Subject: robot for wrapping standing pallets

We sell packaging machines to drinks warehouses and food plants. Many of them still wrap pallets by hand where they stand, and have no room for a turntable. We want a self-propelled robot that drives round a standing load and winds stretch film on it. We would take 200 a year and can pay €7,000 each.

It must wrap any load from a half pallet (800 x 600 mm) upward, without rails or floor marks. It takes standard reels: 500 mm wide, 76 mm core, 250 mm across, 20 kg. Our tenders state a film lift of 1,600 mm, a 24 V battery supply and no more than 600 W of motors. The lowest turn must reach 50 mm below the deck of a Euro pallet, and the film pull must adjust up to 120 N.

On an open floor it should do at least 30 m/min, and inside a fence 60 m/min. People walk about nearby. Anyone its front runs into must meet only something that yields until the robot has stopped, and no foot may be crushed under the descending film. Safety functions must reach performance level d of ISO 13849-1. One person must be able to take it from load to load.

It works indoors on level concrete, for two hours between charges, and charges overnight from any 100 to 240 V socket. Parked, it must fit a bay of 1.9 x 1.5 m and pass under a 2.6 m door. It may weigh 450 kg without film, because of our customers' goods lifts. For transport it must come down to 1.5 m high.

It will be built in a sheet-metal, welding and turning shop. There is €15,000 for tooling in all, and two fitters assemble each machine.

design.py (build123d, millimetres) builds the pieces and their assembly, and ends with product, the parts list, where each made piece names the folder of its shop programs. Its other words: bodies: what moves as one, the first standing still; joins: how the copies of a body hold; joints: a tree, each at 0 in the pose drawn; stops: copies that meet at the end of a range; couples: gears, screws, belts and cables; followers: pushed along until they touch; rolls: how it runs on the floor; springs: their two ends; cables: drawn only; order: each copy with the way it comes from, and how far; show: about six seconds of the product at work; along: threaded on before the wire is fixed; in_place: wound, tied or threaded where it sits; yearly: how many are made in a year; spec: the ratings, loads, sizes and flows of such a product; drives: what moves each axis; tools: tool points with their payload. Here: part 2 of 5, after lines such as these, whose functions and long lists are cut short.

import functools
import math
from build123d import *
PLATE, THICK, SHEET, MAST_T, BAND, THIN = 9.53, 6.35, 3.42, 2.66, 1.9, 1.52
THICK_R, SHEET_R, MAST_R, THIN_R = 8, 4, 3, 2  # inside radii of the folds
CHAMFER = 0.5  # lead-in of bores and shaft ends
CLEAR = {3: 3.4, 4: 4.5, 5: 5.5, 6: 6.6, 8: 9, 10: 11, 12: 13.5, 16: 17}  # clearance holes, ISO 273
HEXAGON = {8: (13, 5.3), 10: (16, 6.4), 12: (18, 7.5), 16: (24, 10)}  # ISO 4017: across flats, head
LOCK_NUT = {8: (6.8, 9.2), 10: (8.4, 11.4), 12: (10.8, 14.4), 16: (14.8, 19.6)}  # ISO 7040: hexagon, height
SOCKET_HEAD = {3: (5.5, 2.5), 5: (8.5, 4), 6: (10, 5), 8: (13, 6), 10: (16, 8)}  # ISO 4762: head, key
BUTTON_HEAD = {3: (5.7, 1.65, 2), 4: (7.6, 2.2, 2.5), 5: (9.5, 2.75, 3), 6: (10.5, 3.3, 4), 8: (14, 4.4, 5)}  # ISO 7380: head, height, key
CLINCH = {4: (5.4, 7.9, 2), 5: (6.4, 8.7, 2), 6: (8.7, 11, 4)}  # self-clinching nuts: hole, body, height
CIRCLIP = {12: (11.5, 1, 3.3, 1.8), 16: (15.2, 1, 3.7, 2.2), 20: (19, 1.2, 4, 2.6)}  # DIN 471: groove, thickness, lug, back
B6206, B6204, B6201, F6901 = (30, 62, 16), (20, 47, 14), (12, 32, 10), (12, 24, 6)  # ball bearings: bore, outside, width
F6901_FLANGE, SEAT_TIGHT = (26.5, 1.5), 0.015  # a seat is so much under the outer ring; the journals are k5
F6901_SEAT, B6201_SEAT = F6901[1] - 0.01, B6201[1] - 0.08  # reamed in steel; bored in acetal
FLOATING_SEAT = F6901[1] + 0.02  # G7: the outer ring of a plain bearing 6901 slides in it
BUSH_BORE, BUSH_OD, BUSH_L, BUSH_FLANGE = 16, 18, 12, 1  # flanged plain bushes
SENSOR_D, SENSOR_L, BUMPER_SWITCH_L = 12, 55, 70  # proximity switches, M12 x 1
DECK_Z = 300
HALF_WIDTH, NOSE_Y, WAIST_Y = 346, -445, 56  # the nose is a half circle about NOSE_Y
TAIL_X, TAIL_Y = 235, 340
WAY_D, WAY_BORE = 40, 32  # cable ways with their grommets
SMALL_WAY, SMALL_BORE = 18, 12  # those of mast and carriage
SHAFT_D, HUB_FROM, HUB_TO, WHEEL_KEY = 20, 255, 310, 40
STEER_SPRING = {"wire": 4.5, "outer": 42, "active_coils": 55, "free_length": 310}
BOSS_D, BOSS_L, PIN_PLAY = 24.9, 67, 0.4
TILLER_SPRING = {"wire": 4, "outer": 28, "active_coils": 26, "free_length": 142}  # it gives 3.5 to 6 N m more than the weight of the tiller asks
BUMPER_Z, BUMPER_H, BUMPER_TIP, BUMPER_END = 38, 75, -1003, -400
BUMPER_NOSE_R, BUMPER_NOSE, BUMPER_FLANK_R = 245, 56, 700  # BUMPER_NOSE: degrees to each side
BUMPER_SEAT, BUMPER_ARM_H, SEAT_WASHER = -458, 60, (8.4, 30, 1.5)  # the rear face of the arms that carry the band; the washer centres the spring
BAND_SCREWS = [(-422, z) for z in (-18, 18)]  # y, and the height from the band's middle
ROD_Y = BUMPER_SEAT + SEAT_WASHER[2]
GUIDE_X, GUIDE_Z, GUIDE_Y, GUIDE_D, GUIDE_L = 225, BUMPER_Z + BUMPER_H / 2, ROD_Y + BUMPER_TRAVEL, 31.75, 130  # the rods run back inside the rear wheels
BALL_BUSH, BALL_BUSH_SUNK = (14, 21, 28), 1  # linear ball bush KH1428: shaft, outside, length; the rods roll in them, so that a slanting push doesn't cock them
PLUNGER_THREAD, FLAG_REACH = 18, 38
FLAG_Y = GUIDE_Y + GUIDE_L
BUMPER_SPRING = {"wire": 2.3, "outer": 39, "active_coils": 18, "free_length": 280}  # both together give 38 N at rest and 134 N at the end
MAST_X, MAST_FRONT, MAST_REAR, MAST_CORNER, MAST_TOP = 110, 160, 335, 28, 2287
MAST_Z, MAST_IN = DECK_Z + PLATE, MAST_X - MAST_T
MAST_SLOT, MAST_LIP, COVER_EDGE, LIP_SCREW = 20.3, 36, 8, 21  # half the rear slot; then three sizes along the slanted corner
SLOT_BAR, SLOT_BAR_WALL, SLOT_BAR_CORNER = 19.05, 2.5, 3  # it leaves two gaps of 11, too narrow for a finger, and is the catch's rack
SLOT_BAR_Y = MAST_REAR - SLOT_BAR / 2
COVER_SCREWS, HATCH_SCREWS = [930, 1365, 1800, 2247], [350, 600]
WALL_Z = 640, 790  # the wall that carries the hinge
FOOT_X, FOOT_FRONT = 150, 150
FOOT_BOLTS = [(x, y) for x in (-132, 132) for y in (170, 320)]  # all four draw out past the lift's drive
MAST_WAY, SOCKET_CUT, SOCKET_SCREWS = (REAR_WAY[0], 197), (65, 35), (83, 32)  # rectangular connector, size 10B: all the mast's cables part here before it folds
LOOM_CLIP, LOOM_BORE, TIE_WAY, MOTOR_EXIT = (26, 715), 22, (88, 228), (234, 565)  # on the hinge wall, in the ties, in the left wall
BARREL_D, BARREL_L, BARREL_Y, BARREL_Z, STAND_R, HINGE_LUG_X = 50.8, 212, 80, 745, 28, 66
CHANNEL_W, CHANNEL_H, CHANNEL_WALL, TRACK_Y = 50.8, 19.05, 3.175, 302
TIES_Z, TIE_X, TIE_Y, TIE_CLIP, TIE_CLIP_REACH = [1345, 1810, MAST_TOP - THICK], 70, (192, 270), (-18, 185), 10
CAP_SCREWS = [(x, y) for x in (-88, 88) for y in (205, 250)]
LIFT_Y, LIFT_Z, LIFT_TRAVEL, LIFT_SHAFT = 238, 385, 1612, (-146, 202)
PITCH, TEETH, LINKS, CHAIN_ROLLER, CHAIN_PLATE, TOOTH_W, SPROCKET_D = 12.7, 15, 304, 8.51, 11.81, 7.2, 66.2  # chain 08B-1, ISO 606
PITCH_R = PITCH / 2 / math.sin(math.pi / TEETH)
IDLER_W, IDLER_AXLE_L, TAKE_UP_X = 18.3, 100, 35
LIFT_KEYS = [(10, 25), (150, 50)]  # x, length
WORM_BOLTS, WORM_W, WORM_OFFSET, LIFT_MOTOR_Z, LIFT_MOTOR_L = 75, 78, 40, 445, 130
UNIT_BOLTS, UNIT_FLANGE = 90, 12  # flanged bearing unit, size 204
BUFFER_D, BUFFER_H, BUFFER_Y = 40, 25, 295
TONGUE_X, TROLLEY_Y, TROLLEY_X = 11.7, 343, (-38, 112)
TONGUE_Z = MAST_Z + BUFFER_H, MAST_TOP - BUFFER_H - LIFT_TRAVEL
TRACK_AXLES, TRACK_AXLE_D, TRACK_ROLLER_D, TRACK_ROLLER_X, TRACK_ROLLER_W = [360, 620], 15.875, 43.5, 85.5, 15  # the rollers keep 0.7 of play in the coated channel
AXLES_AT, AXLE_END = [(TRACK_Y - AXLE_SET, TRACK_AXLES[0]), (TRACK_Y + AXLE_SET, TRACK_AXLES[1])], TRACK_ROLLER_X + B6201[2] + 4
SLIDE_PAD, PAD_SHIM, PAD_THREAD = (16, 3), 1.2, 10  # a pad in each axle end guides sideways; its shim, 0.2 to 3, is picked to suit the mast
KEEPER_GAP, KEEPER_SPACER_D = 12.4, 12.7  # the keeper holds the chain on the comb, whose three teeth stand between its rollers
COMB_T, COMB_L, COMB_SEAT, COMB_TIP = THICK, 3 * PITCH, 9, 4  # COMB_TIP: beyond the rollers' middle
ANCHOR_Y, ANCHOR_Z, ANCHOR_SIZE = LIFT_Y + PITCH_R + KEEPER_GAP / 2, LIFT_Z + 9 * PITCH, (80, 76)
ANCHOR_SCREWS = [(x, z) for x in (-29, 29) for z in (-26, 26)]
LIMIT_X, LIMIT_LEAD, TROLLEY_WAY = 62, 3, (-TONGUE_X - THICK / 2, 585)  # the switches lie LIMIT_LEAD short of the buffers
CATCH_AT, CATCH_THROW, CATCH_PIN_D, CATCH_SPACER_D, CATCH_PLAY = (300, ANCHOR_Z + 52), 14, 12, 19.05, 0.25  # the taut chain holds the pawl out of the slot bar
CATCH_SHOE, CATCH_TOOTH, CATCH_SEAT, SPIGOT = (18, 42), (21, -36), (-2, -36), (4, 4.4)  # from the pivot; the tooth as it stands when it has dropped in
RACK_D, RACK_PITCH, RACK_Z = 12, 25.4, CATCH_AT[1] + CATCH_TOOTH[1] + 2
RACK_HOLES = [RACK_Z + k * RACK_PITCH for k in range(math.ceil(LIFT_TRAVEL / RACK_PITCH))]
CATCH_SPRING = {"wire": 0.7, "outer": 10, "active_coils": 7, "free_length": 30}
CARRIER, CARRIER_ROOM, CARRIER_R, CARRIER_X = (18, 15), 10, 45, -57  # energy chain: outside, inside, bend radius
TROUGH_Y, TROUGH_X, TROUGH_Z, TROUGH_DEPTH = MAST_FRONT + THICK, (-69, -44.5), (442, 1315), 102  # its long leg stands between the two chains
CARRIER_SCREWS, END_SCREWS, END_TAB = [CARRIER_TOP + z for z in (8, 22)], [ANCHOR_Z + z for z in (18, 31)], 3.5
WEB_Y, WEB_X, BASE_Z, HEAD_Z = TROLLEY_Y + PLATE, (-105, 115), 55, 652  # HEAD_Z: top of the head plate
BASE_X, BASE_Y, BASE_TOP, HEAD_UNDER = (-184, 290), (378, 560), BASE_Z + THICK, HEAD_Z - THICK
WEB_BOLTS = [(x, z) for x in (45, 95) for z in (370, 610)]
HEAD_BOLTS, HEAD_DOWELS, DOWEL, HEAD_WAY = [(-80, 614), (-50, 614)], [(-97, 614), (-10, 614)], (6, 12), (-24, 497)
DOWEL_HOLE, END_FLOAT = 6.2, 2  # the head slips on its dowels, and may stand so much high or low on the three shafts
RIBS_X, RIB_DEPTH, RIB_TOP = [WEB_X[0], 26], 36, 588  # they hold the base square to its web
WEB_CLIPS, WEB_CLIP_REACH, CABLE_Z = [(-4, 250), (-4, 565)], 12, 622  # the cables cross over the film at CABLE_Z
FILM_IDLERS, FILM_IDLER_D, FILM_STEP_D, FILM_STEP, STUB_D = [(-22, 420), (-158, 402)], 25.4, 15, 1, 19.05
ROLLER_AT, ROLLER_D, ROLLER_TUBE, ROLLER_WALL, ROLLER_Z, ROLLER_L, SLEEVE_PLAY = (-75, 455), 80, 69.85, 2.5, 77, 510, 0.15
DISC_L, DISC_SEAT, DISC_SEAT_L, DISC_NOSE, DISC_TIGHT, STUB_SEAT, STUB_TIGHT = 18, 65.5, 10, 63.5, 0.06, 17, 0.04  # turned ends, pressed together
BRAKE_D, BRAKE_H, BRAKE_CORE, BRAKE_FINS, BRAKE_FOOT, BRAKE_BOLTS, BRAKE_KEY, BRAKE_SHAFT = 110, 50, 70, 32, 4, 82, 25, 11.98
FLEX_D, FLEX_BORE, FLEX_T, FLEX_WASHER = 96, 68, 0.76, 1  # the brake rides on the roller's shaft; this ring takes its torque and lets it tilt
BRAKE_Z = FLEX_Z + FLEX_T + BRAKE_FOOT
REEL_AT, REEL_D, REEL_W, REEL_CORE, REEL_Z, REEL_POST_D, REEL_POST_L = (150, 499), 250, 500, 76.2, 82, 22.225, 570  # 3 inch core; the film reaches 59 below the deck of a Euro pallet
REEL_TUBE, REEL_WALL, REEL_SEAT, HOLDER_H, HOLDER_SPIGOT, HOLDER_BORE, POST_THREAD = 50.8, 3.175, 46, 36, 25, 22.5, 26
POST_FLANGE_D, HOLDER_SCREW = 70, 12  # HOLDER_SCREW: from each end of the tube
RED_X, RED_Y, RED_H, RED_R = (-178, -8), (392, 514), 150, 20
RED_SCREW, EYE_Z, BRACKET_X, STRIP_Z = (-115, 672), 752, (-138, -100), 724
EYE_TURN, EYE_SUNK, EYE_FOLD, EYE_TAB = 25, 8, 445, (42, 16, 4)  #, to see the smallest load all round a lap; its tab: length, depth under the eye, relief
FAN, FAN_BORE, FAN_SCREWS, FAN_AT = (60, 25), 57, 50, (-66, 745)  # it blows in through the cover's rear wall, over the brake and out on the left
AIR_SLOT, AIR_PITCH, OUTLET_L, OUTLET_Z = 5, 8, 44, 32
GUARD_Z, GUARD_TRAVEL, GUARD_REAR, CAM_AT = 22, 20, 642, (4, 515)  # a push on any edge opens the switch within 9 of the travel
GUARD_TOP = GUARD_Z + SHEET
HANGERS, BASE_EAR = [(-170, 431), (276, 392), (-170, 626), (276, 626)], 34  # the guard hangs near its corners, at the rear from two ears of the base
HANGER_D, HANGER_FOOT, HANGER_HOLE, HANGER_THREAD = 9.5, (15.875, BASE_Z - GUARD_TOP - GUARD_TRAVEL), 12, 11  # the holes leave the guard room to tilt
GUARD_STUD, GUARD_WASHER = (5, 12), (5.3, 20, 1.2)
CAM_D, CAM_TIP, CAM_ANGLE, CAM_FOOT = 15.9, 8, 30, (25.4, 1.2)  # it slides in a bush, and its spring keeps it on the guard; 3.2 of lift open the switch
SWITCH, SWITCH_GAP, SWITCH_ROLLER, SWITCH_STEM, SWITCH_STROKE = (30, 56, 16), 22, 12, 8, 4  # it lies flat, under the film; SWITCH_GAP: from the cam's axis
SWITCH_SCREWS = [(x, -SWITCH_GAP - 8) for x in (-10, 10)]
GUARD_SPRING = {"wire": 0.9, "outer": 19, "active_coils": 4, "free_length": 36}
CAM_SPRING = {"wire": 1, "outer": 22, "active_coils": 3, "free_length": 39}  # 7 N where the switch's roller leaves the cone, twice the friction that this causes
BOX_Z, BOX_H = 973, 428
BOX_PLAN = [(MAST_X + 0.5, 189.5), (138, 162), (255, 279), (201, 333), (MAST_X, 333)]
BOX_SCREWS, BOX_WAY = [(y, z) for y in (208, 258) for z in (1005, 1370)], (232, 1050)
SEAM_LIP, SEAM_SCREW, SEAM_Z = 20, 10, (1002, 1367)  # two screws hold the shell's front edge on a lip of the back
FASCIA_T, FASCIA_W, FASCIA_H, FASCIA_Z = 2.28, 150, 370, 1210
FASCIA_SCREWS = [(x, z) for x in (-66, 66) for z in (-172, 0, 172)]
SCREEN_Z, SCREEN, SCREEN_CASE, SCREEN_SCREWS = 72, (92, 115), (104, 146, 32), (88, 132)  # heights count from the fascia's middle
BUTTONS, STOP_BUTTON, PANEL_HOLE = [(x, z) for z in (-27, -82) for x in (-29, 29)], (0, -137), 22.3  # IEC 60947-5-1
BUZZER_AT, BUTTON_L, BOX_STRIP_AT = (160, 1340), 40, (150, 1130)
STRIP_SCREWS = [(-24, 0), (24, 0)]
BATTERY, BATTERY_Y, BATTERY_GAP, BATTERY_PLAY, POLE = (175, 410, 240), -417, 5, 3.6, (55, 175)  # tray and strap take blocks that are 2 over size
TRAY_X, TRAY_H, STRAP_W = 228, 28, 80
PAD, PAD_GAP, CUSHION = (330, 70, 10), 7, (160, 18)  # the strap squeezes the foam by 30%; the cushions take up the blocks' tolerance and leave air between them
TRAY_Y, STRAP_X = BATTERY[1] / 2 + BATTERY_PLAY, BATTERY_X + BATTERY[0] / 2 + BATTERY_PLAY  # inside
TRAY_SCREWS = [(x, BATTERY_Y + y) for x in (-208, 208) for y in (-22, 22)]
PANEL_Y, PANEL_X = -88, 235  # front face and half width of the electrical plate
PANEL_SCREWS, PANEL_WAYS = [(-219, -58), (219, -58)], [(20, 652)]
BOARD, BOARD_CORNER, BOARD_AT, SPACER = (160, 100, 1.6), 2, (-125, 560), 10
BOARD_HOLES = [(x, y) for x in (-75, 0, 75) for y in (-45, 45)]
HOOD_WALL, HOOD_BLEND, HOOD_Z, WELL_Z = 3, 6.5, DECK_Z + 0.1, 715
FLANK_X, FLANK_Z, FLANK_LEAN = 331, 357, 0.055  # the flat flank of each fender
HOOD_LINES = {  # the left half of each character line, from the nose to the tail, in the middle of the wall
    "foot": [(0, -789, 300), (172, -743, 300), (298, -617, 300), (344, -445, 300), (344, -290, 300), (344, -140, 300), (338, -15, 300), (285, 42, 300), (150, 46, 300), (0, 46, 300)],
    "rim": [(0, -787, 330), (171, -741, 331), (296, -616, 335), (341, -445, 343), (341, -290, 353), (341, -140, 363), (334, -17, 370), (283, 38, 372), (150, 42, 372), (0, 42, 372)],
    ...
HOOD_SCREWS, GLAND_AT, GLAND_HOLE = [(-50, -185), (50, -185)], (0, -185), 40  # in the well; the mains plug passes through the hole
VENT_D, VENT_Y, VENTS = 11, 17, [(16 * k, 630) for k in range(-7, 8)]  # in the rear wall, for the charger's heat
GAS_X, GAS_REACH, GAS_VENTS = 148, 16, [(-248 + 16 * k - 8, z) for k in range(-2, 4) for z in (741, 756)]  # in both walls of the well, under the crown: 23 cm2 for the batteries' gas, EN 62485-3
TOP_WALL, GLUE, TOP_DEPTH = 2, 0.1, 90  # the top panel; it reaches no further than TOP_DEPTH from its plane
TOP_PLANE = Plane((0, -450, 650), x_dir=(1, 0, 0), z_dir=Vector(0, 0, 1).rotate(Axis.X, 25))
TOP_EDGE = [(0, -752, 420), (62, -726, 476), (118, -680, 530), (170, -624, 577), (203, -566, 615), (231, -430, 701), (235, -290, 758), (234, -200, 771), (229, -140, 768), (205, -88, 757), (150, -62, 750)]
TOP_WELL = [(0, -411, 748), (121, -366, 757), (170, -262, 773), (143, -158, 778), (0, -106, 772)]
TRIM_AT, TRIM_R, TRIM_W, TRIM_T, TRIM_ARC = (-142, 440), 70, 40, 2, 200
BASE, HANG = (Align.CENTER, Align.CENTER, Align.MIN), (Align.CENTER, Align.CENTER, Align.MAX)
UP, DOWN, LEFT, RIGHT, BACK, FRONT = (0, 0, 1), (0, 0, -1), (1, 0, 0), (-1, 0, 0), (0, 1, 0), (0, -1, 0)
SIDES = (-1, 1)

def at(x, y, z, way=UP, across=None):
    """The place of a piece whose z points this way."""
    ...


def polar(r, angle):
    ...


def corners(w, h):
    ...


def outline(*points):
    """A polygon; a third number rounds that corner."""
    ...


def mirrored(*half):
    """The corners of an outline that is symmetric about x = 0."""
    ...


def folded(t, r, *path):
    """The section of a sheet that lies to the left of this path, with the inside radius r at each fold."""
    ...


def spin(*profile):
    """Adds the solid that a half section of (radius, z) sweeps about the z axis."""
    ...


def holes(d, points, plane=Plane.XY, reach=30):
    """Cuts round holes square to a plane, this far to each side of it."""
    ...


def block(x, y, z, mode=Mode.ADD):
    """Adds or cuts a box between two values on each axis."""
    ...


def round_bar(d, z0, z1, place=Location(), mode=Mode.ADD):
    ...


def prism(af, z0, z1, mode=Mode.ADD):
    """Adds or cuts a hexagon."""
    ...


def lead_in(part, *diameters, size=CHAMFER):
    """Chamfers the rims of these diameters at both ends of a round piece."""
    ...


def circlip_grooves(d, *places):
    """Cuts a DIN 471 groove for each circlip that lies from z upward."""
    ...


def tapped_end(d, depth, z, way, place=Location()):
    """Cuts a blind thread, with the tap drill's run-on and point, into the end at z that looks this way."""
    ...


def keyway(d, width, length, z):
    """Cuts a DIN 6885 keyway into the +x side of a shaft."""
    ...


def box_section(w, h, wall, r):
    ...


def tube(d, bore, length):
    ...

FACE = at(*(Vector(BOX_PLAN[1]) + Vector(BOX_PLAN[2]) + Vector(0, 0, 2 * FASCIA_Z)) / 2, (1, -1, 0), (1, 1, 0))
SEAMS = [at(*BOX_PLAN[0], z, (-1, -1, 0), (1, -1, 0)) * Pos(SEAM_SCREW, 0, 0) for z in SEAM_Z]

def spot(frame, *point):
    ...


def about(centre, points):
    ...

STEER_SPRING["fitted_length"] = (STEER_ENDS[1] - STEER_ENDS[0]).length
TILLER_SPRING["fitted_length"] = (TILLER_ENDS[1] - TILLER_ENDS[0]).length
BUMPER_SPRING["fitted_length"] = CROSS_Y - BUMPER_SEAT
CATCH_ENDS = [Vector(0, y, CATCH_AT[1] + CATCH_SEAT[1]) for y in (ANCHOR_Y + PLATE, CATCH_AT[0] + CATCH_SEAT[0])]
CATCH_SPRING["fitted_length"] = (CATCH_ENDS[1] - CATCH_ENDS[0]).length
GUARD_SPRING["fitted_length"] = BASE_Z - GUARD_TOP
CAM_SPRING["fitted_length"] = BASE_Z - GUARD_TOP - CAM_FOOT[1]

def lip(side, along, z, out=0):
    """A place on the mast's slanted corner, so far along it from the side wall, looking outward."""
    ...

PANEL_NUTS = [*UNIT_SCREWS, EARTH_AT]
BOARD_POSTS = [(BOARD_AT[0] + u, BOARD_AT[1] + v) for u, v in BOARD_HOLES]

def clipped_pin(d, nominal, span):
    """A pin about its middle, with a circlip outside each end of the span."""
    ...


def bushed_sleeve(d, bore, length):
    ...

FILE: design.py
# ================================================================ bumper
BUMPER_X = BUMPER_FLANK_R - polar(BUMPER_FLANK_R - BUMPER_NOSE_R, BUMPER_NOSE)[1]


def make_bumper():
    nose = Vector(0, BUMPER_TIP + BUMPER_NOSE_R)  # centres of the arcs
    flank = nose + Vector(polar(BUMPER_FLANK_R - BUMPER_NOSE_R, 90 + BUMPER_NOSE))
    with BuildPart() as bumper:
        with BuildSketch():
            with BuildLine():
                ends = []
                for t in (0, BAND):  # outer face, inner face
                    a = CenterArc(nose, BUMPER_NOSE_R - t, -90, BUMPER_NOSE)
                    b = CenterArc(flank, BUMPER_FLANK_R - t, BUMPER_NOSE - 90, 90 - BUMPER_NOSE)
                    ends.append((a @ 0, Line(b @ 1, (BUMPER_X - t, BUMPER_END)) @ 1))
                for outer, inner in zip(*ends):
                    Line(outer, inner)
            make_face()
            mirror(about=Plane.YZ)
        extrude(amount=BUMPER_H)
        holes(CLEAR[8], about((0, BUMPER_H / 2), BAND_SCREWS), Plane.YZ, HALF_WIDTH)
    return bumper.part


def make_bumper_arm():
    reach = BUMPER_X - BAND - GUIDE_X
    with BuildPart() as arm:  # about the rod's axis; one leg lies inside the band
        section = folded(THICK, THICK_R, (-reach, BUMPER_END - BUMPER_SEAT), (-reach, -THICK), (BUMPER_SPRING["outer"] / 2 + 4, -THICK))
        extrude(Plane.XZ * section, BUMPER_ARM_H / 2, both=True)
        holes(CLEAR[8], [(0, 0)], reach=THICK)
        holes(8, [(z, y - BUMPER_SEAT) for y, z in BAND_SCREWS], Plane.YZ.offset(-reach), THICK)
    return arm.part


def make_bumper_guide():
    return bushed_sleeve(GUIDE_D, BALL_BUSH[1], GUIDE_L)


def make_bumper_rod():
    length = FLAG_Y - ROD_Y
    with BuildPart() as rod:
        round_bar(BALL_BUSH[0], 0, length)  # h6, 60 HRC, with a soft core
        lead_in(rod, BALL_BUSH[0])
        tapped_end(8, PLUNGER_THREAD, 0, -1)
        tapped_end(8, PLUNGER_THREAD, length, 1)
    return rod.part


def make_bumper_flag():
    with BuildPart() as flag:
        with BuildSketch():
            with Locations((FLAG_REACH / 2, 0)):
                SlotCenterToCenter(FLAG_REACH, GUIDE_D)
        extrude(amount=SHEET)
        holes(CLEAR[8], [(0, 0)])
    return flag.part


# ================================================================ mast
def lip_point(along, out=0):
    return tuple(lip(1, along, 0, out).position)[:2]


def mast_side(side):
    wall = Plane.YZ.offset(side * MAST_X)
    with BuildPart() as sheet:
        section = folded(MAST_T, MAST_R, lip_point(MAST_LIP), lip_point(0), (MAST_X, MAST_REAR), (MAST_SLOT, MAST_REAR))
        extrude(Plane.XY.offset(MAST_Z) * section, MAST_TOP - MAST_Z)
        if side < 0:
            mirror(about=Plane.YZ, mode=Mode.REPLACE)
        for z in HATCH_SCREWS + COVER_SCREWS:
            holes(CLINCH[5][0], [(0, 0)], Plane(lip(side, LIP_SCREW, z)), 6)
        if side > 0:  # gear motor and control box
            holes(30, [(LIFT_Y, LIFT_Z)], wall, 6)
            holes(CLEAR[6], [(LIFT_Y + y, LIFT_Z + z) for y, z in WORM_SCREWS], wall, 6)
            holes(CLEAR[6], BOX_SCREWS, wall, 6)
            holes(WAY_D, [BOX_WAY], wall, 6)
            holes(SMALL_WAY, [MOTOR_EXIT], wall, 6)
        else:  # the sprocket goes in through the hole under the bearing unit
            holes(SPROCKET_D + 1.8, [(LIFT_Y, LIFT_Z)], wall, 6)
            holes(CLEAR[10], [(LIFT_Y, LIFT_Z + s * UNIT_BOLTS / 2) for s in SIDES], wall, 6)
    return sheet.part


WORM_SCREWS = [polar(WORM_BOLTS / 2, 45 + 90 * k) for k in range(4)]


def make_left_mast_side():
    return mast_side(1)


def make_right_mast_side():
    return mast_side(-1)


def mast_front(low, high, screws):
    with BuildPart() as cover:
        section = folded(THIN, THIN_R, *mirrored(lip_point(COVER_EDGE), (MAST_X - MAST_CORNER, MAST_FRONT)))
        extrude(Plane.XY.offset(low) * section, high - low)
        for side in SIDES:
            for z in screws:
                holes(CLEAR[5], [(0, 0)], Plane(lip(side, LIP_SCREW, z)), 4)
    return cover.part


def make_mast_cover():
    return mast_front(WALL_Z[1] + 2, MAST_TOP - 0.5, COVER_SCREWS)


def make_mast_hatch():
    return mast_front(MAST_Z + 8, WALL_Z[0] - 2, HATCH_SCREWS)


def make_mast_foot():
    with BuildPart() as foot:
        extrude(outline(*mirrored((FOOT_X, FOOT_FRONT, 12), (FOOT_X, TAIL_Y + 1, 12))), PLATE)
        holes(CLEAR[10], FOOT_BOLTS)
        extrude(outline(*((x, y, 3) for x, y in about(MAST_WAY, mirrored(*corners(*SOCKET_CUT)[2:])))), PLATE, mode=Mode.SUBTRACT)
        holes(4, about(MAST_WAY, corners(*SOCKET_SCREWS)))
        holes(8, [(0, BUFFER_Y)])
    return foot.part


def make_mast_rail():
    w, h, t = CHANNEL_W / 2, CHANNEL_H, CHANNEL_WALL
    with BuildPart() as rail:
        extrude(outline(*mirrored((w, 0), (w, h), (w - t, h), (w - t, t))), MAST_TOP - MAST_Z - 1)
    return rail.part


def make_mast_tie():
    front, rear = TIE_Y
    with BuildPart() as tie:
        corner = MAST_FRONT + MAST_CORNER + MAST_T * math.tan(math.pi / 8)
        nose = MAST_FRONT + MAST_T + 2
        extrude(outline(*mirrored((MAST_IN - corner + nose, nose), (MAST_IN, corner, MAST_R + 1), (MAST_IN, rear), (TIE_X, rear, 8), (TIE_X, front, 10))), THICK)
        holes(6, CAP_SCREWS)
        holes(5, [TIE_CLIP])
        holes(SMALL_WAY, [TIE_WAY])
    return tie.part


def make_hinge_wall():
    with BuildPart() as wall:
        with BuildSketch():
            Rectangle(2 * lip_point(MAST_LIP, -MAST_T)[0], WALL_Z[1] - WALL_Z[0], align=(Align.CENTER, Align.MIN))
        extrude(amount=THICK)
        holes(5, [(LOOM_CLIP[0], LOOM_CLIP[1] - WALL_Z[0])])
    return wall.part


def make_hinge_lug():
    reach = MAST_FRONT - BARREL_Y
    with BuildPart() as lug:
        extrude(outline((8, -30, 2), (reach, -90), (reach, 34), (8, 30, 2)), PLATE)
        holes(BARREL_D + 0.1, [(0, 0)])
    return lug.part


def make_hinge_barrel():
    with BuildPart() as barrel:
        round_bar(BARREL_D, 0, BARREL_L)
        round_bar(16.5, 0, BARREL_L, mode=Mode.SUBTRACT)  # the mast folds forward about an M16 bolt for shipping
        lead_in(barrel, BARREL_D, size=1)
    return barrel.part


def make_mast_cap():
    with BuildPart() as cap:
        extrude(outline(*mirrored((MAST_X - MAST_CORNER + 0.6, MAST_FRONT - THIN, 4), (MAST_X, MAST_FRONT + MAST_CORNER - 2, 7), (MAST_X, MAST_REAR + 7, 7))), THICK)
        extrude(outline(*((x, SLOT_BAR_Y + y, 1) for x, y in mirrored(*corners(SLOT_BAR + 0.5, SLOT_BAR + 0.5)[2:]))), THICK, mode=Mode.SUBTRACT)  # it steadies the slot bar
        holes(CLEAR[6], CAP_SCREWS)
        holes(CLEAR[8], [(s * TAKE_UP_X, LIFT_Y) for s in SIDES])
        holes(8, [(0, BUFFER_Y)])
    return cap.part


def make_limit_tab():
    reach = MAST_IN - LIMIT_X
    with BuildPart() as tab:
        extrude(outline((reach, -16), (reach, 16), (-16, 16, 8), (-16, -16, 8)), THICK)
        holes(SENSOR_D, [(0, 0)])
    return tab.part


def make_cable_trough():
    (right, left), (low, high), rear = TROUGH_X, TROUGH_Z, TROUGH_Y + TROUGH_DEPTH
    with BuildPart() as trough:
        extrude(Plane.XY.offset(low) * folded(THIN, THIN_R, (right, TROUGH_Y), (left, TROUGH_Y), (left, rear)), TIES_Z[0] - low)
        block((left - 6, left), (TROUGH_Y, rear), (high, TIES_Z[0]), Mode.SUBTRACT)  # the cable comes in over the long leg; the short one goes on to the tie
        holes(CLEAR[4], [(CARRIER_X, z) for z in CARRIER_SCREWS], Plane.XZ.offset(-TROUGH_Y), 4)
    return trough.part


# ================================================================ lift
def make_lift_shaft():
    with BuildPart() as shaft:
        round_bar(SHAFT_D, *LIFT_SHAFT)
        lead_in(shaft, SHAFT_D, size=1)
        for z, length in LIFT_KEYS:
            keyway(SHAFT_D, 6, length, z)
    return shaft.part


def make_idler_axle():
    with BuildPart() as axle:
        round_bar(16, -IDLER_AXLE_L / 2, IDLER_AXLE_L / 2)
        lead_in(axle, 16)
        circlip_grooves(16, -IDLER_W / 2 - 1, IDLER_W / 2)
        holes(8, [(0, s * TAKE_UP_X) for s in SIDES], Plane.YZ)  # take-up screws
    return axle.part


def make_trolley_tongue():
    low, high = TONGUE_Z
    with BuildPart() as tongue:
        extrude(outline((ANCHOR_Y + PLATE, low, 3), (TROLLEY_Y, low), (TROLLEY_Y, high), (ANCHOR_Y + PLATE, high, 3)), THICK)
        holes(16.1, AXLES_AT)
        holes(CATCH_PIN_D, [CATCH_AT])
        block((TRACK_Y - 8, TROLLEY_Y), (TROLLEY_WAY[1] - 3.25, TROLLEY_WAY[1] + 3.25), (0, THICK), Mode.SUBTRACT)  # the cable lies sunk in this notch on its way through the mast's slot
    return tongue.part


def make_trolley_flange():
    (right, left), (low, high) = TROLLEY_X, TONGUE_Z
    with BuildPart() as flange:
        extrude(outline((right, low, 8), (left, low, 8), (left, 390, 8), (30, 400, 15), (30, 580, 15), (left, 590, 8), (left, high - 10, 8), (right, high - 10, 8)), PLATE)
        holes(8, WEB_BOLTS)
        holes(SMALL_WAY + 8, [TROLLEY_WAY])
    return flange.part


def make_chain_anchor():
    w, h, ear = ANCHOR_SIZE[0] / 2, ANCHOR_SIZE[1] / 2, CARRIER_X - CARRIER[0] / 2 - 2
    with BuildPart() as anchor:  # its ear takes the moving end of the energy chain
        extrude(outline((w, -h, 6), (w, h, 6), (ear, h, 4), (ear, 4, 4), (-w, 4, 4), (-w, -h, 6)), PLATE)
        holes(6, ANCHOR_SCREWS)
        holes(4, [(CARRIER_X, z - ANCHOR_Z) for z in END_SCREWS])
        Box(COMB_T + 0.35, COMB_L + 0.35, PLATE, align=BASE, mode=Mode.SUBTRACT)  # the comb is welded in from behind
    return anchor.part


def make_chain_comb():
    back, seat = KEEPER_GAP / 2 + PLATE, CATCH_ENDS[0].Z - ANCHOR_Z
    with BuildPart() as comb:  # roller chain 08B-1; the rollers' middle lies on x = 0
        block((-COMB_TIP, back), (-COMB_L / 2, COMB_L / 2), (0, COMB_T))
        block((back, back + SPIGOT[0]), (seat - SPIGOT[1] / 2, seat + SPIGOT[1] / 2), (0, COMB_T))  # for the catch's spring
        with BuildSketch():
            with Locations((-COMB_TIP, 0)), GridLocations(0, PITCH, 1, 4):
                SlotCenterToCenter(2 * COMB_TIP, COMB_SEAT)
        extrude(amount=COMB_T, mode=Mode.SUBTRACT)
    return comb.part


def make_chain_keeper():
    with BuildPart() as keeper:
        with BuildSketch():
            RectangleRounded(*ANCHOR_SIZE, 6)
        extrude(amount=THICK)
        holes(CLEAR[6], ANCHOR_SCREWS)
    return keeper.part


def make_keeper_spacer():
    return tube(KEEPER_SPACER_D, CLEAR[6], KEEPER_GAP)


def make_catch_pawl():
    def dropped(u, v):
        return tuple(spot(Rot(0, 0, -CATCH_THROW), u, v, 0))[:2]

    shoe, heel = LIFT_Y + PITCH_R + CHAIN_ROLLER / 2 - CATCH_AT[0], ANCHOR_Z + ANCHOR_SIZE[1] / 2 - CATCH_AT[1]
    (low, high), (tip, under), (face, seat), (long, wide) = CATCH_SHOE, CATCH_TOOTH, CATCH_SEAT, SPIGOT
    with BuildPart() as pawl:  # its shoe lies on the chain's rollers; when they go slack, the tooth swings into the slot bar and the heel lands on the anchor
        spigot = [(face, seat + wide / 2), (face - long, seat + wide / 2), (face - long, seat - wide / 2), (face, seat - wide / 2)]
        tooth = [dropped(tip - 7, under), dropped(tip, under), dropped(tip, under + 3), dropped(tip - 7, under + 8)]
        extrude(outline((shoe, high, 1), (shoe, low), (shoe + 5, low - 6), dropped(-21, heel), (*dropped(-10, heel), 3), (face, seat + 8), *spigot, (face, seat - 6), (face + 6, seat - 6),
                        *tooth, (13, 8, 10), (shoe + 9, high, 3)), THICK)
        holes(CATCH_PIN_D, [(0, 0)])
    return pawl.part


def make_catch_pin():
    return clipped_pin(CATCH_PIN_D - 0.05, CATCH_PIN_D, 2 * (TONGUE_X + THICK + PIN_PLAY))


def make_catch_spacer():
    return tube(CATCH_SPACER_D, CATCH_PIN_D + 0.2, TONGUE_X - THICK / 2 - CATCH_PLAY)


def make_slot_bar():
    with BuildPart() as bar:
        extrude(box_section(SLOT_BAR, SLOT_BAR, SLOT_BAR_WALL, SLOT_BAR_CORNER), MAST_TOP + THICK - MAST_Z)
        holes(RACK_D, [(0, z - MAST_Z) for z in RACK_HOLES], Plane.XZ.offset(SLOT_BAR / 2), 2 * SLOT_BAR_WALL)  # in its front wall, inside the mast
    return bar.part


def make_trolley_axle():
    clip = TRACK_ROLLER_X + B6201[2]
    with BuildPart() as axle:
        round_bar(B6201[0], -AXLE_END, AXLE_END)  # a bearing 6201 at each end
        round_bar(TRACK_AXLE_D, -TRACK_ROLLER_X, TRACK_ROLLER_X)
        lead_in(axle, B6201[0])
        circlip_grooves(12, -clip - 1, clip)
        for s in SIDES:
            tapped_end(6, PAD_THREAD, s * AXLE_END, s)
    return axle.part


def make_guide_roller():
    with BuildPart() as roller:
        round_bar(TRACK_ROLLER_D, 0, TRACK_ROLLER_W)
        round_bar(25, 0, TRACK_ROLLER_W, mode=Mode.SUBTRACT)
        round_bar(B6201_SEAT, 0, B6201[2], mode=Mode.SUBTRACT)  # bearing 6201
        lead_in(roller, TRACK_ROLLER_D, size=1.5)
        lead_in(roller, B6201_SEAT)
    return roller.part


# ================================================================ film carriage
def carriage_plan(*notch):
    """The outline that base and foot guard share, with these corners in its rear edge."""
    (right, left), front = BASE_X, BASE_Y[0]
    return outline((WEB_X[0], WEB_Y), (WEB_X[1], WEB_Y), (WEB_X[1], front, 4), (left, front, 10), (left, GUARD_REAR, 14), *notch, (right, GUARD_REAR, 14), (right, front, 10), (WEB_X[0], front, 4))


def make_carriage_base():
    (right, left), rear = BASE_X, BASE_Y[1]
    with BuildPart() as base:
        section = folded(THICK, THICK_R, (WEB_Y, HEAD_UNDER - 6), (WEB_Y, BASE_Z), (GUARD_REAR, BASE_Z))
        extrude(Plane.YZ.offset(right) * section, left - right)
        notch = (left - BASE_EAR, GUARD_REAR, 14), (left - BASE_EAR, rear, 30), (right + BASE_EAR, rear, 30), (right + BASE_EAR, GUARD_REAR, 14)
        extrude(carriage_plan(*notch), HEAD_Z, mode=Mode.INTERSECT)
        floor, web = Plane.XY.offset(BASE_Z), Plane.XZ.offset(-WEB_Y)
        holes(F6901_SEAT, [*FILM_IDLERS, ROLLER_AT], floor)
        holes(CLEAR[12], [REEL_AT], floor)
        holes(BUSH_OD, [CAM_AT], floor)
        holes(4, about(CAM_AT, SWITCH_SCREWS), floor)
        holes(HANGER_HOLE, HANGERS, floor)
        holes(CLEAR[8], [*WEB_BOLTS, *HEAD_BOLTS], web)
        holes(DOWEL[0], HEAD_DOWELS, web)
        holes(5, WEB_CLIPS, web)
        holes(SMALL_WAY, [TROLLEY_WAY], web)
        extrude(web * outline((-85, 410, 15), (-5, 410, 15), (-5, 550, 15), (-85, 550, 15)), THICK, both=True, mode=Mode.SUBTRACT)
    return base.part


def make_carriage_rib():
    relief = THICK_R + 2
    with BuildPart() as rib:
        extrude(outline((relief, BASE_TOP), (RIB_DEPTH, BASE_TOP), (RIB_DEPTH, WEB_BOLTS[0][1] + 60), (relief, RIB_TOP, 3), (0, RIB_TOP), (0, BASE_TOP + relief)), THICK)
    return rib.part

def make_carriage_head():
    y, right, front, rear = WEB_Y + THICK, BASE_X[0], BASE_Y[0] + 2, RED_Y[1] + 6
    with BuildPart() as head:
        section = folded(THICK, THICK_R, (rear, HEAD_Z), (y, HEAD_Z), (y, HEAD_BOLTS[0][1] - 14))
        extrude(Plane.YZ.offset(right) * section, -right)
        extrude(outline((WEB_X[0], y), (0, y), (0, rear, 20), (right, rear, 20), (right, front, 12), (WEB_X[0], front, 4)), HEAD_Z, mode=Mode.INTERSECT)
        top = Plane.XY.offset(HEAD_Z)
        holes(FLOATING_SEAT, [*FILM_IDLERS, ROLLER_AT], top, 10)
        holes(SMALL_WAY, [HEAD_WAY], top)
        holes(12, about(ROLLER_AT, BRAKE_SCREWS), top)  # the heads of the brake's screws stand free in these
        holes(5, about(ROLLER_AT, FLEX_SCREWS), top)
        holes(CLEAR[8], HEAD_BOLTS, Plane.XZ.offset(-y))
        holes(DOWEL_HOLE, HEAD_DOWELS, Plane.XZ.offset(-y))
    return head.part


BRAKE_SCREWS, FLEX_SCREWS = [(s * BRAKE_BOLTS / 2, 0) for s in SIDES], [(0, s * BRAKE_BOLTS / 2) for s in SIDES]
JOURNAL_Z = BASE_TOP + F6901_FLANGE[1], HEAD_UNDER  # the shafts' shoulders: the flanged bearings in the base locate them, the plain ones float in the head
BRAKE_KEY_Z = BRAKE_Z + BRAKE_H / 2 - JOURNAL_Z[1]


def make_film_idler():
    span = JOURNAL_Z[1] - JOURNAL_Z[0]
    with BuildPart() as idler:
        round_bar(F6901[0], -F6901[2], span + F6901[2])  # bearings F6901 and 6901
        round_bar(FILM_STEP_D, 0, span)
        round_bar(FILM_IDLER_D, FILM_STEP, span - FILM_STEP - END_FLOAT)
        lead_in(idler, F6901[0])
    return idler.part


def make_roller_stub():
    collar = ROLLER_Z - JOURNAL_Z[0]
    with BuildPart() as stub:
        round_bar(F6901[0], -F6901[2], 0)  # bearing F6901
        round_bar(FILM_STEP_D, 0, 3)
        round_bar(STUB_D, 3, collar)
        round_bar(STUB_SEAT + STUB_TIGHT, collar, collar + DISC_L)
        lead_in(stub, F6901[0], STUB_SEAT + STUB_TIGHT)
    return stub.part


def make_brake_stub():
    collar = ROLLER_Z + ROLLER_L - JOURNAL_Z[1]
    with BuildPart() as stub:
        end = BRAKE_KEY_Z + BRAKE_H / 2
        spin((0, F6901[2]), (F6901[0] / 2, F6901[2]), (BRAKE_SHAFT / 2, F6901[2] + 2), (BRAKE_SHAFT / 2, end), (0, end))  # in the brake's hollow shaft
        round_bar(F6901[0], 0, F6901[2])  # bearing 6901
        round_bar(FILM_STEP_D, -3, 0)
        round_bar(STUB_D, collar, -3)
        round_bar(STUB_SEAT + STUB_TIGHT, collar - DISC_L, collar)
        lead_in(stub, BRAKE_SHAFT, STUB_SEAT + STUB_TIGHT)
        keyway(BRAKE_SHAFT, 4, BRAKE_KEY, BRAKE_KEY_Z)
    return stub.part


def make_roller_disc():
    seat = (DISC_SEAT + DISC_TIGHT) / 2
    with BuildPart() as disc:  # its nose leads it into the tube
        spin((STUB_SEAT / 2, 0), (seat, 0), (seat, DISC_SEAT_L - CHAMFER), (seat - CHAMFER, DISC_SEAT_L), (DISC_NOSE / 2, DISC_SEAT_L), (DISC_NOSE / 2, DISC_L), (STUB_SEAT / 2, DISC_L))
        lead_in(disc, DISC_SEAT + DISC_TIGHT, DISC_NOSE, STUB_SEAT)
    return disc.part


def make_roller_tube():
    with BuildPart() as roller:
        add(tube(ROLLER_TUBE, ROLLER_TUBE - 2 * ROLLER_WALL, ROLLER_L))
        for z in (0, ROLLER_L - DISC_SEAT_L):
            round_bar(DISC_SEAT, z, z + DISC_SEAT_L, mode=Mode.SUBTRACT)
        lead_in(roller, DISC_SEAT)
    return roller.part


def make_flex_ring():
    with BuildPart() as ring:
        add(tube(FLEX_D, FLEX_BORE, FLEX_T))
        holes(CLEAR[5], [*BRAKE_SCREWS, *FLEX_SCREWS])
    return ring.part


def make_roller_sleeve():
    return tube(ROLLER_D, ROLLER_TUBE + SLEEVE_PLAY, ROLLER_L)


def make_reel_post():
    with BuildPart() as post:
        round_bar(REEL_POST_D, 0, REEL_POST_L)
        chamfer(post.edges().sort_by(Axis.Z)[-1], 3)
        tapped_end(12, POST_THREAD, 0, -1)
    return post.part


def make_post_flange():
    return tube(POST_FLANGE_D, REEL_POST_D + 0.275, THICK)


HOLDER = HOLDER_BORE / 2, REEL_SEAT / 2 + 0.045, REEL_CORE / 2 - 0.3  # radii: on the post, in the tube, in the reel's core


def holder_screw(d, z):
    round_bar(d, 0, REEL_TUBE, at(0, 0, z, LEFT), Mode.SUBTRACT)


def make_lower_holder():
    (bore, spigot, core), hub, top = HOLDER, REEL_Z - BASE_TOP - THICK, HOLDER_H + HOLDER_SPIGOT
    with BuildPart() as holder:
        spin((bore + 5, -hub), (24, -hub), (24, -12), (46, -12), (47, -11), (47, 0), (core, 0), (core, HOLDER_H - 14), (core - 4, HOLDER_H), (spigot, HOLDER_H), (spigot, top - 2), (spigot - 1, top), (bore, top), (bore, 5 - hub))
        holder_screw(4, HOLDER_H + HOLDER_SCREW)
    return holder.part


def make_upper_holder():
    bore, spigot, core = HOLDER
    with BuildPart() as holder:
        spin((bore, -HOLDER_SPIGOT), (spigot - 1, -HOLDER_SPIGOT), (spigot, 2 - HOLDER_SPIGOT), (spigot, 0), (core, 0), (core, HOLDER_H), (core - 12, HOLDER_H + 24), (bore, HOLDER_H + 24))
        holder_screw(4, -HOLDER_SCREW)
    return holder.part


def make_reel_tube():
    length = REEL_W - 2 * HOLDER_H
    with BuildPart() as spindle:
        add(tube(REEL_TUBE, REEL_TUBE - 2 * REEL_WALL, length))
        for z in (0, length - HOLDER_SPIGOT - 1):  # press seats of the two holders
            round_bar(REEL_SEAT, z, z + HOLDER_SPIGOT + 1, mode=Mode.SUBTRACT)
        lead_in(spindle, REEL_SEAT)
        for z in (HOLDER_SCREW, length - HOLDER_SCREW):
            holder_screw(CLEAR[4], z)
    return spindle.part


EYE = Pos(RED_X[0], sum(RED_Y) / 2, EYE_Z) * Rot(0, 0, EYE_TURN) * at(0, 0, 0, LEFT)  # from the cover's slot back along the beam
EYE_SEAT = EYE * Pos(0, 0, spot(EYE.inverse(), BRACKET_X[0], EYE_FOLD, EYE_Z).Z)  # on the outer face of the bracket's tab


def make_cover_bracket():
    (web, edge), front, rear = BRACKET_X, RED_Y[0] + THIN, RED_Y[1] - THIN
    (length, depth, relief), top = EYE_TAB, HEAD_Z + RED_H - 22
    root, low = EYE_FOLD - relief, EYE_Z - depth
    with BuildPart() as bracket:
        extrude(Plane.XY.offset(HEAD_Z) * folded(SHEET, SHEET_R, (edge, rear), (web, rear), (web, front), (edge, front)), top - HEAD_Z)
        block((web, edge), (root, rear), (low - relief, top), Mode.SUBTRACT)
        holes(relief, [(root, low - relief / 2)], Plane.YZ.offset(web), 6)
        tip = about((web, EYE_FOLD), [polar(length, 90 + EYE_TURN)])[0]
        extrude(Plane.XY.offset(low) * folded(SHEET, SHEET_R, tip, (web, EYE_FOLD), (web, root)), top - low)
        holes(CLINCH[5][0], [RED_SCREW], Plane.XZ.offset(-ROLLER_AT[1]), rear - front)
        holes(18.5, [(0, 0)], Plane(EYE_SEAT), 6)
        holes(3, about((sum(RED_Y) / 2, STRIP_Z), STRIP_SCREWS), Plane.YZ.offset(web), 6)
    return bracket.part


RED_SIZE, RED_AT = (RED_X[1] - RED_X[0], RED_Y[1] - RED_Y[0]), (sum(RED_X) / 2, sum(RED_Y) / 2, HEAD_Z)


def make_cover_wall():
    w, d = RED_SIZE
    with BuildPart() as wall:
        extrude(box_section(w, d, THIN, RED_R), RED_H - THIN)
        block((0, w), (-0.25, 0.25), (0, RED_H), Mode.SUBTRACT)  # the welded seam
        with BuildSketch(Plane.YZ):
            with Locations((0, EYE_Z - HEAD_Z - 16)):
                SlotOverall(90, 22, rotation=90)
        extrude(amount=-w, mode=Mode.SUBTRACT)
        holes(CLEAR[5], [(RED_SCREW[0] - RED_AT[0], RED_SCREW[1] - HEAD_Z)], Plane.XZ, d)
        fan = Plane.XZ.offset(-d / 2) * Pos(FAN_AT[0] - RED_AT[0], FAN_AT[1] - HEAD_Z)
        holes(CLEAR[4], corners(FAN_SCREWS, FAN_SCREWS), Plane(fan), 4)
        with BuildSketch(Plane(fan)):  # inlet
            for k in range(-3, 4):
                with Locations((0, k * AIR_PITCH)):
                    SlotOverall(round(math.sqrt(FAN_BORE ** 2 - (2 * k * AIR_PITCH) ** 2)), AIR_SLOT)
        extrude(amount=4, both=True, mode=Mode.SUBTRACT)
        with BuildSketch(Plane.YZ):  # outlet, beside the brake's fins
            with Locations(*((s * k * AIR_PITCH, OUTLET_Z) for s in SIDES for k in range(1, 5))):
                SlotOverall(OUTLET_L, AIR_SLOT, rotation=90)
        extrude(amount=w, mode=Mode.SUBTRACT)
    return wall.part


def make_cover_lid():
    with BuildPart() as lid:
        with BuildSketch():
            RectangleRounded(*RED_SIZE, RED_R)
        extrude(amount=THIN)
    return lid.part


def make_foot_guard():
    with BuildPart() as guard:  # light and stiff; its studs lie flush, so that nothing stands below it
        extrude(carriage_plan(), SHEET)
        holes(GUARD_STUD[0], HANGERS)
    return guard.part


def make_guard_hanger():
    length = BASE_TOP - GUARD_TOP
    with BuildPart() as hanger:  # its foot centres the spring, and meets the base at the end of the travel
        round_bar(HANGER_D, 0, length)
        round_bar(HANGER_FOOT[0], 0, HANGER_FOOT[1])
        lead_in(hanger, HANGER_D, HANGER_FOOT[0])
        tapped_end(GUARD_STUD[0], HANGER_THREAD, 0, -1)
        tapped_end(GUARD_STUD[0], HANGER_THREAD, length, 1)
    return hanger.part


def make_guard_cam():
    roller, (foot, height) = BASE_TOP + SWITCH[2] / 2 - GUARD_TOP, CAM_FOOT
    neck, slope = roller - 1.7, (CAM_D - CAM_TIP) / 2 / math.tan(math.radians(CAM_ANGLE))
    with BuildPart() as cam:
        spin((0, 0), (foot / 2, 0), (foot / 2, height), (CAM_D / 2, height), (CAM_D / 2, neck - slope), (CAM_TIP / 2, neck), (CAM_TIP / 2, roller + 5), (0, roller + 5))
        lead_in(cam, foot, CAM_TIP)
    return cam.part


# ================================================================ control box
def make_box_shell():
    with BuildPart() as shell:
        extrude(Plane.XY.offset(BOX_Z) * folded(THIN, THIN_R, *BOX_PLAN), BOX_H)
        with BuildSketch(Plane(FACE)):
            RectangleRounded(SCREEN_CASE[0] + 6, FASCIA_H - 36, 6)
        extrude(amount=-THIN, mode=Mode.SUBTRACT)
        holes(CLINCH[4][0], FASCIA_SCREWS, Plane(FACE), 4)
        holes(PANEL_HOLE, [BUZZER_AT], Plane.XZ.offset(-BOX_PLAN[-1][1]), 4)
        for place in SEAMS:
            holes(CLEAR[4], [(0, 0)], Plane(place), 4)
        holes(CLEAR[3], about(BOX_STRIP_AT, [p[::-1] for p in STRIP_SCREWS]), Plane.XZ.offset(-BOX_PLAN[-1][1]), 4)
    return shell.part


def make_box_back():
    (x0, y0), (x1, y1), (x2, y2), (x3, y3) = BOX_PLAN[:4]
    slant, rear, top = THIN * math.sqrt(2), y3 - THIN, BOX_Z + BOX_H
    with BuildPart() as back:  # the back wall, with lid and floor folded from it
        extrude(Plane.XZ * folded(THIN, THIN_R, (x2, top), (MAST_X, top), (MAST_X, BOX_Z), (x2, BOX_Z)), -y3)
        plan = outline((MAST_X, y0 + 5), (x0 + 6, y0 + 5), (x0 + 6, y0 - 6 + slant), (x1, y1 + slant, THIN_R), (x2 - slant, y2, THIN_R), (x3 + THIN - slant, rear, THIN_R), (MAST_X, rear))
        extrude(plan, top, mode=Mode.INTERSECT)
        edge = tuple(spot(SEAMS[0], SEAM_LIP - SEAM_SCREW, 0, -THIN))[:2]
        extrude(Plane.XY.offset(BOX_Z + 10) * folded(THIN, THIN_R, (MAST_X, y0 + 5), (MAST_X, sum(edge) - MAST_X), edge), BOX_H - 20)
        for place in SEAMS:
            holes(CLINCH[4][0], [(0, 0)], Plane(place), 4)
        holes(CLINCH[6][0], BOX_SCREWS, Plane.YZ.offset(MAST_X), 4)
        holes(WAY_D, [BOX_WAY], Plane.YZ.offset(MAST_X), 4)
    return back.part


def make_fascia():
    with BuildPart() as fascia:
        with BuildSketch():
            RectangleRounded(FASCIA_W, FASCIA_H, 4)
            with Locations((0, SCREEN_Z)):
                RectangleRounded(SCREEN[0] + 1, SCREEN[1] + 1, 2, mode=Mode.SUBTRACT)
        extrude(amount=FASCIA_T)
        holes(CLEAR[4], FASCIA_SCREWS)
        holes(CLEAR[3], [(x, SCREEN_Z + y) for x, y in corners(*SCREEN_SCREWS)])
        holes(PANEL_HOLE, [*BUTTONS, STOP_BUTTON])
    return fascia.part


# ================================================================ under the hood
def make_battery_tray():
    half = TRAY_Y + SHEET
    with BuildPart() as tray:
        extrude(Plane.YZ * folded(SHEET, SHEET_R, (-half, TRAY_H), (-half, 0), (half, 0), (half, TRAY_H)), TRAY_X, both=True)
        holes(CLEAR[8], [(x, y - BATTERY_Y) for x, y in TRAY_SCREWS])
    return tray.part


def make_battery_strap():
    with BuildPart() as strap:
        extrude(Plane.XZ * folded(SHEET, SHEET_R, *mirrored((-TRAY_X, 0), (-STRAP_X, 0), (-STRAP_X, BATTERY[2] + PAD_GAP))), STRAP_W / 2, both=True)
        holes(CLEAR[8], [(x, y - BATTERY_Y) for x, y in TRAY_SCREWS])
    return strap.part


def make_battery_pad():
    with BuildPart() as pad:
        Box(*PAD, align=BASE)
    return pad.part


def make_battery_cushion():
    with BuildPart() as cushion:
        Box(*CUSHION, BATTERY_GAP, align=BASE)
    return cushion.part


def make_electrical_plate():
    top, web = WELL_Z - HOOD_WALL / 2, Plane.XZ.offset(-PANEL_Y)
    with BuildPart() as plate:  # its top flange carries the hood
        section = folded(SHEET, SHEET_R, (GLAND_AT[1] - 24, top - SHEET), (PANEL_Y, top - SHEET), (PANEL_Y, DECK_Z), (PANEL_Y + 48, DECK_Z))
        extrude(Plane.YZ * section, PANEL_X, both=True)
        extrude(Plane.XZ * outline(*mirrored((PANEL_X, DECK_Z), (PANEL_X, 645, 20), (72, 688, 10), (72, top))), -2 * GLAND_AT[1], mode=Mode.INTERSECT)
        holes(CLEAR[8], PANEL_SCREWS, Plane.XY.offset(DECK_Z), 6)
        holes(CLINCH[5][0], PANEL_NUTS, web, 6)
        holes(3, BOARD_POSTS, web, 6)
        holes(WAY_D, PANEL_WAYS, web, 6)
        holes(CLINCH[6][0], HOOD_SCREWS, Plane.XY.offset(top), 6)
        holes(16.3, [GLAND_AT], Plane.XY.offset(top), 6)  # the mains lead's gland, M16 x 1.5
    return plate.part


def make_control_board():
    with BuildPart() as board:
        with BuildSketch():
            RectangleRounded(*BOARD[:2], BOARD_CORNER)
        extrude(amount=BOARD[2])
        holes(3.2, BOARD_HOLES)
    return board.part


def coil(wire, outer, fitted_length, **winding):
    return tube(outer, outer - 2 * wire, fitted_length)


def make_steering_spring():
    return coil(**STEER_SPRING)


def make_tiller_spring():
    return coil(**TILLER_SPRING)


def make_bumper_spring():
    return coil(**BUMPER_SPRING)


def make_guard_spring():
    return coil(**GUARD_SPRING)


def make_cam_spring():
    return coil(**CAM_SPRING)


def make_catch_spring():
    return coil(**CATCH_SPRING)


# ================================================================ hood
def character_line(name):
    """A line right round the hood, with one more point between each two."""
    half = HOOD_LINES[name]
    points = [Vector(p) for p in mirrored(*half)]
    n, widest = len(points), max(p[0] for p in half)
    points = [p for k in range(n) for p in (points[k], (points[k] + points[(k + 1) % n]) * (9 / 16) - (points[k - 1] + points[(k + 2) % n]) / 16)]
    limit = lambda p: FLANK_X - FLANK_LEAN * (p.Z - FLANK_Z) if name in ("rim in", "fender") else widest if name in ("foot", "rim") else HALF_WIDTH
    return [Vector(math.copysign(min(abs(p.X), limit(p)), p.X), p.Y, p.Z) for p in points]


@functools.cache
def hood_net():
    """For each section round the hood, the guide points of its outline from the foot to the well's floor."""
    lines = {name: character_line(name) for name in HOOD_LINES}
    lines["crown mid"] = [m * 2 - (a + b) / 2 for a, m, b in zip(lines["crown"], lines["crown mid"], lines["well"])]
    near = lambda p, q, most: p + (q - p).normalized() * most * math.tanh(0.36 * (q - p).length / most)
    net = []
    for k in range(len(lines["foot"])):
        on = {name: points[k] for name, points in lines.items()}
        names, row = list(on), [on["foot"]]
        for low, high in zip(names, names[1:]):
            p, q = on[low], on[high]
            if high == "crown mid":  # the crown is one arch from its edge to the well
                row += [near(p, q, HOOD_BLEND), *(p * (1 - t) ** 2 + q * (2 * t * (1 - t)) + on["well"] * t * t + (q * 2 - p - on["well"]) * 0.012 for t in (0.1, 0.28, 0.5, 0.72, 0.9))]
            elif low == "crown mid":
                row.append(near(q, p, HOOD_BLEND))
            else:
                a, b = near(p, q, HOOD_BLEND), near(q, p, HOOD_BLEND)
                row += [a, near(a, b, 3 * HOOD_BLEND), near(b, a, 3 * HOOD_BLEND), b] if high in ("fender", "shoulder", "well floor") else [a, b]
        inward = (Vector(0, -250, q.Z) - q).normalized()
        net.append([row[0] * 2 - row[1], *row, *(q + inward * HOOD_BLEND * n for n in (1, 2, 3))])
    return net


def skin_point(k, u, out):
    """The point of section k at u along its outline, so far outside the middle of the wall."""
    net = hood_net()
    i = min(int(u), len(net[0]) - 4)
    t = u - i
    blend = lambda row, weights: sum((p * w for p, w in zip(row[i:i + 4], weights)), Vector())
    on = lambda n: blend(net[n % len(net)], ((1 - t) ** 3, 3 * t ** 3 - 6 * t * t + 4, -3 * t ** 3 + 3 * t * t + 3 * t + 1, t ** 3)) / 6
    up = blend(net[k], (-(1 - t) ** 2, 3 * t * t - 4 * t, -3 * t * t + 2 * t + 1, t * t))
    p = on(k) + ((on(k + 1) - on(k - 1)) * 8 - on(k + 2) + on(k - 2)).cross(up).normalized() * out
    return Vector(p.X, p.Y, HOOD_Z) if u == 0 else p


def both_halves(face):
    """The left half of a face and its mirror image, with their lower and their upper rim."""
    half = face.split(Plane.YZ)
    rims = half.edges().filter_by(lambda e: (e @ 0.5).X > 1).sort_by(SortBy.LENGTH)[::-1]
    return [half, half.mirror(Plane.YZ)], *(Wire([e, e.mirror(Plane.YZ)]) for e in rims)


def skin(out):
    """The lofted skin, so far outside the middle of the wall."""
    count, steps = len(hood_net()), [n / 2 for n in range(2 * len(hood_net()[0]) - 5)]
    sections = [Wire([Edge.make_spline([skin_point(k % count, u, out) for u in steps], parameters=steps)]) for k in range(-5, count // 2 + 6)]
    return both_halves(Shell.make_loft(sections).face())


def flat(rim):
    """The level face inside a rim of the skin."""
    return Solid.make_loft([rim, Pos(0, 0, -1) * rim], True).faces().filter_by(GeomType.PLANE).sort_by(Axis.Z)[-1]


def hood_shell(inside, outside):
    """The solid between two skins."""
    (outer, foot, floor), (inner, foot_in, floor_in) = skin(outside), skin(inside)
    return Solid(Shell([flat(foot).make_holes([foot_in]), *outer, *inner, flat(floor), flat(floor_in)])).fix()


def make_hood():
    with BuildPart() as hood:
        add(hood_shell(-HOOD_WALL / 2, HOOD_WALL / 2))
        holes(CLEAR[6], HOOD_SCREWS, Plane.XY.offset(WELL_Z), 4)
        holes(GLAND_HOLE, [GLAND_AT], Plane.XY.offset(WELL_Z), 4)
        holes(VENT_D, VENTS, Plane.XZ.offset(-VENT_Y), 8)
        for s in SIDES:
            holes(VENT_D, GAS_VENTS, Plane.YZ.offset(s * GAS_X), GAS_REACH)
    return hood.part


def top_outline():
    """The top panel seen square on: pointed at the nose, and open over the well."""
    edge, well = ([tuple(TOP_PLANE.to_local_coords(Vector(p)))[:2] for p in line] for line in (TOP_EDGE, TOP_WELL))
    with BuildSketch() as sketch:
        for points, mode in ((edge, Mode.ADD), (well, Mode.SUBTRACT)):
            with BuildLine():
                for k in range(0, len(points) - 2, 2):
                    ThreePointArc(*points[k:k + 3])
                if points is edge:
                    Line(edge[-1], (0, edge[-1][1]))
                mirror(about=Plane.YZ)
            make_face(mode=mode)
    return sketch.sketch


def make_top_panel():
    with BuildPart() as panel:
        add(TOP_PLANE.location.inverse() * hood_shell(HOOD_WALL / 2 + GLUE, HOOD_WALL / 2 + GLUE + TOP_WALL))
        extrude(top_outline(), amount=TOP_DEPTH, both=True, mode=Mode.INTERSECT)
    return panel.part


def make_arch_trim():
    with BuildPart() as trim:
        with BuildSketch():
            with BuildLine(mode=Mode.PRIVATE) as arch:
                CenterArc((0, 0), TRIM_R, 90 - TRIM_ARC / 2, TRIM_ARC)
            SlotArc(arch.edge(), TRIM_W)
        extrude(amount=TRIM_T)
    return trim.part


# ================================================================ standard parts
def make_hex_bolt(d, length):
    af, head = HEXAGON[d]
    with BuildPart() as bolt:
        prism(af, 0, head)
        round_bar(d, -length, 0)
        chamfer(bolt.edges().sort_by(Axis.Z)[0], 0.6)
    return bolt.part


def make_socket_screw(d, length):
    head, key = SOCKET_HEAD[d]
    with BuildPart() as screw:
        spin((0, -length), (0.4 * d, -length), (d / 2, 0.1 * d - length), (d / 2, 0), (head / 2, 0), (head / 2, 0.9 * d), (head / 2 - 0.1 * d, d), (0, d))
        prism(key, 0.45 * d, d, Mode.SUBTRACT)
    return screw.part


def make_button_screw(d, length):
    head, height, key = BUTTON_HEAD[d]
    with BuildPart() as screw:
        spin((0, -length), (0.4 * d, -length), (d / 2, 0.1 * d - length), (d / 2, 0), (head / 2, 0), (head / 2, 0.15 * height), (0.36 * head, 0.78 * height, 0.3 * head), (0.2 * head, height), (0, height))
        prism(key, 0.4 * height, height, Mode.SUBTRACT)
    return screw.part


def make_set_screw(d, length):
    with BuildPart() as screw:
        round_bar(d, -length, 0)
        chamfer(screw.edges().sort_by(Axis.Z)[0], 0.6)
        prism(d / 2, -4, 0, Mode.SUBTRACT)
    return screw.part


def make_clinch_stud(d, length):
    with BuildPart() as stud:  # its head is pressed flush into the sheet
        round_bar(d, 0, length)
        chamfer(stud.edges().sort_by(Axis.Z)[-1], 0.6)
    return stud.part


def make_nut(d, height, collar=0, af=None):
    af = af or HEXAGON[d][0]
    with BuildPart() as nut:
        prism(af, 0, height)
        if collar:
            round_bar(0.9 * af, 0, collar)
        round_bar(d, 0, collar or height, mode=Mode.SUBTRACT)
    return nut.part


def make_lock_nut(d):
    return make_nut(d, *LOCK_NUT[d])


def make_clinch_nut(d):
    shank, body, height = CLINCH[d]
    with BuildPart() as nut:
        spin((d / 2, -0.9), (shank / 2, -0.9), (shank / 2, 0), (body / 2, 0), (body / 2, height), (d / 2, height))
    return nut.part


def make_washer(bore, d, t):
    return tube(d, bore, t)


def make_dowel():
    with BuildPart() as dowel:
        round_bar(DOWEL[0], 0, DOWEL[1])
        lead_in(dowel, DOWEL[0], size=0.6)
    return dowel.part


def make_slide_pad():
    with BuildPart() as pad:
        round_bar(SLIDE_PAD[0], 0, SLIDE_PAD[1])
        chamfer(pad.edges().sort_by(Axis.Z)[-1], 1)
        round_bar(6, -8, 0)
        prism(3, 0.5, SLIDE_PAD[1], Mode.SUBTRACT)
    return pad.part


def make_circlip(d):
    groove, t, lug, back = CIRCLIP[d]
    with BuildPart() as clip:
        with BuildSketch():
            with Locations((0, 0.2 * back)):
                Circle(groove / 2 + 0.8 * back)
            with Locations((0, -0.3 * groove)):
                Rectangle(2.8 * lug, d, align=(Align.CENTER, Align.MAX))
            Circle(groove / 2 + lug, mode=Mode.INTERSECT)
            Circle(groove / 2, mode=Mode.SUBTRACT)
            Rectangle(0.8 * lug, d, align=(Align.CENTER, Align.MAX), mode=Mode.SUBTRACT)
        extrude(amount=t)
    return clip.part


def make_inner_ring(bore, d, width):
    return tube(bore + 0.32 * (d - bore), bore, width)


def make_outer_ring(bore, d, width, flange=None):
    with BuildPart() as ring:
        round_bar(d, 0, width)
        if flange:
            round_bar(flange[0], 0, flange[1])
        round_bar(bore + 0.32 * (d - bore), 0, width, mode=Mode.SUBTRACT)
        for z in (0, width - 0.3):  # the seals lie a little deep
            round_bar(bore + 0.73 * (d - bore), z, z + 0.3, mode=Mode.SUBTRACT)
    return ring.part
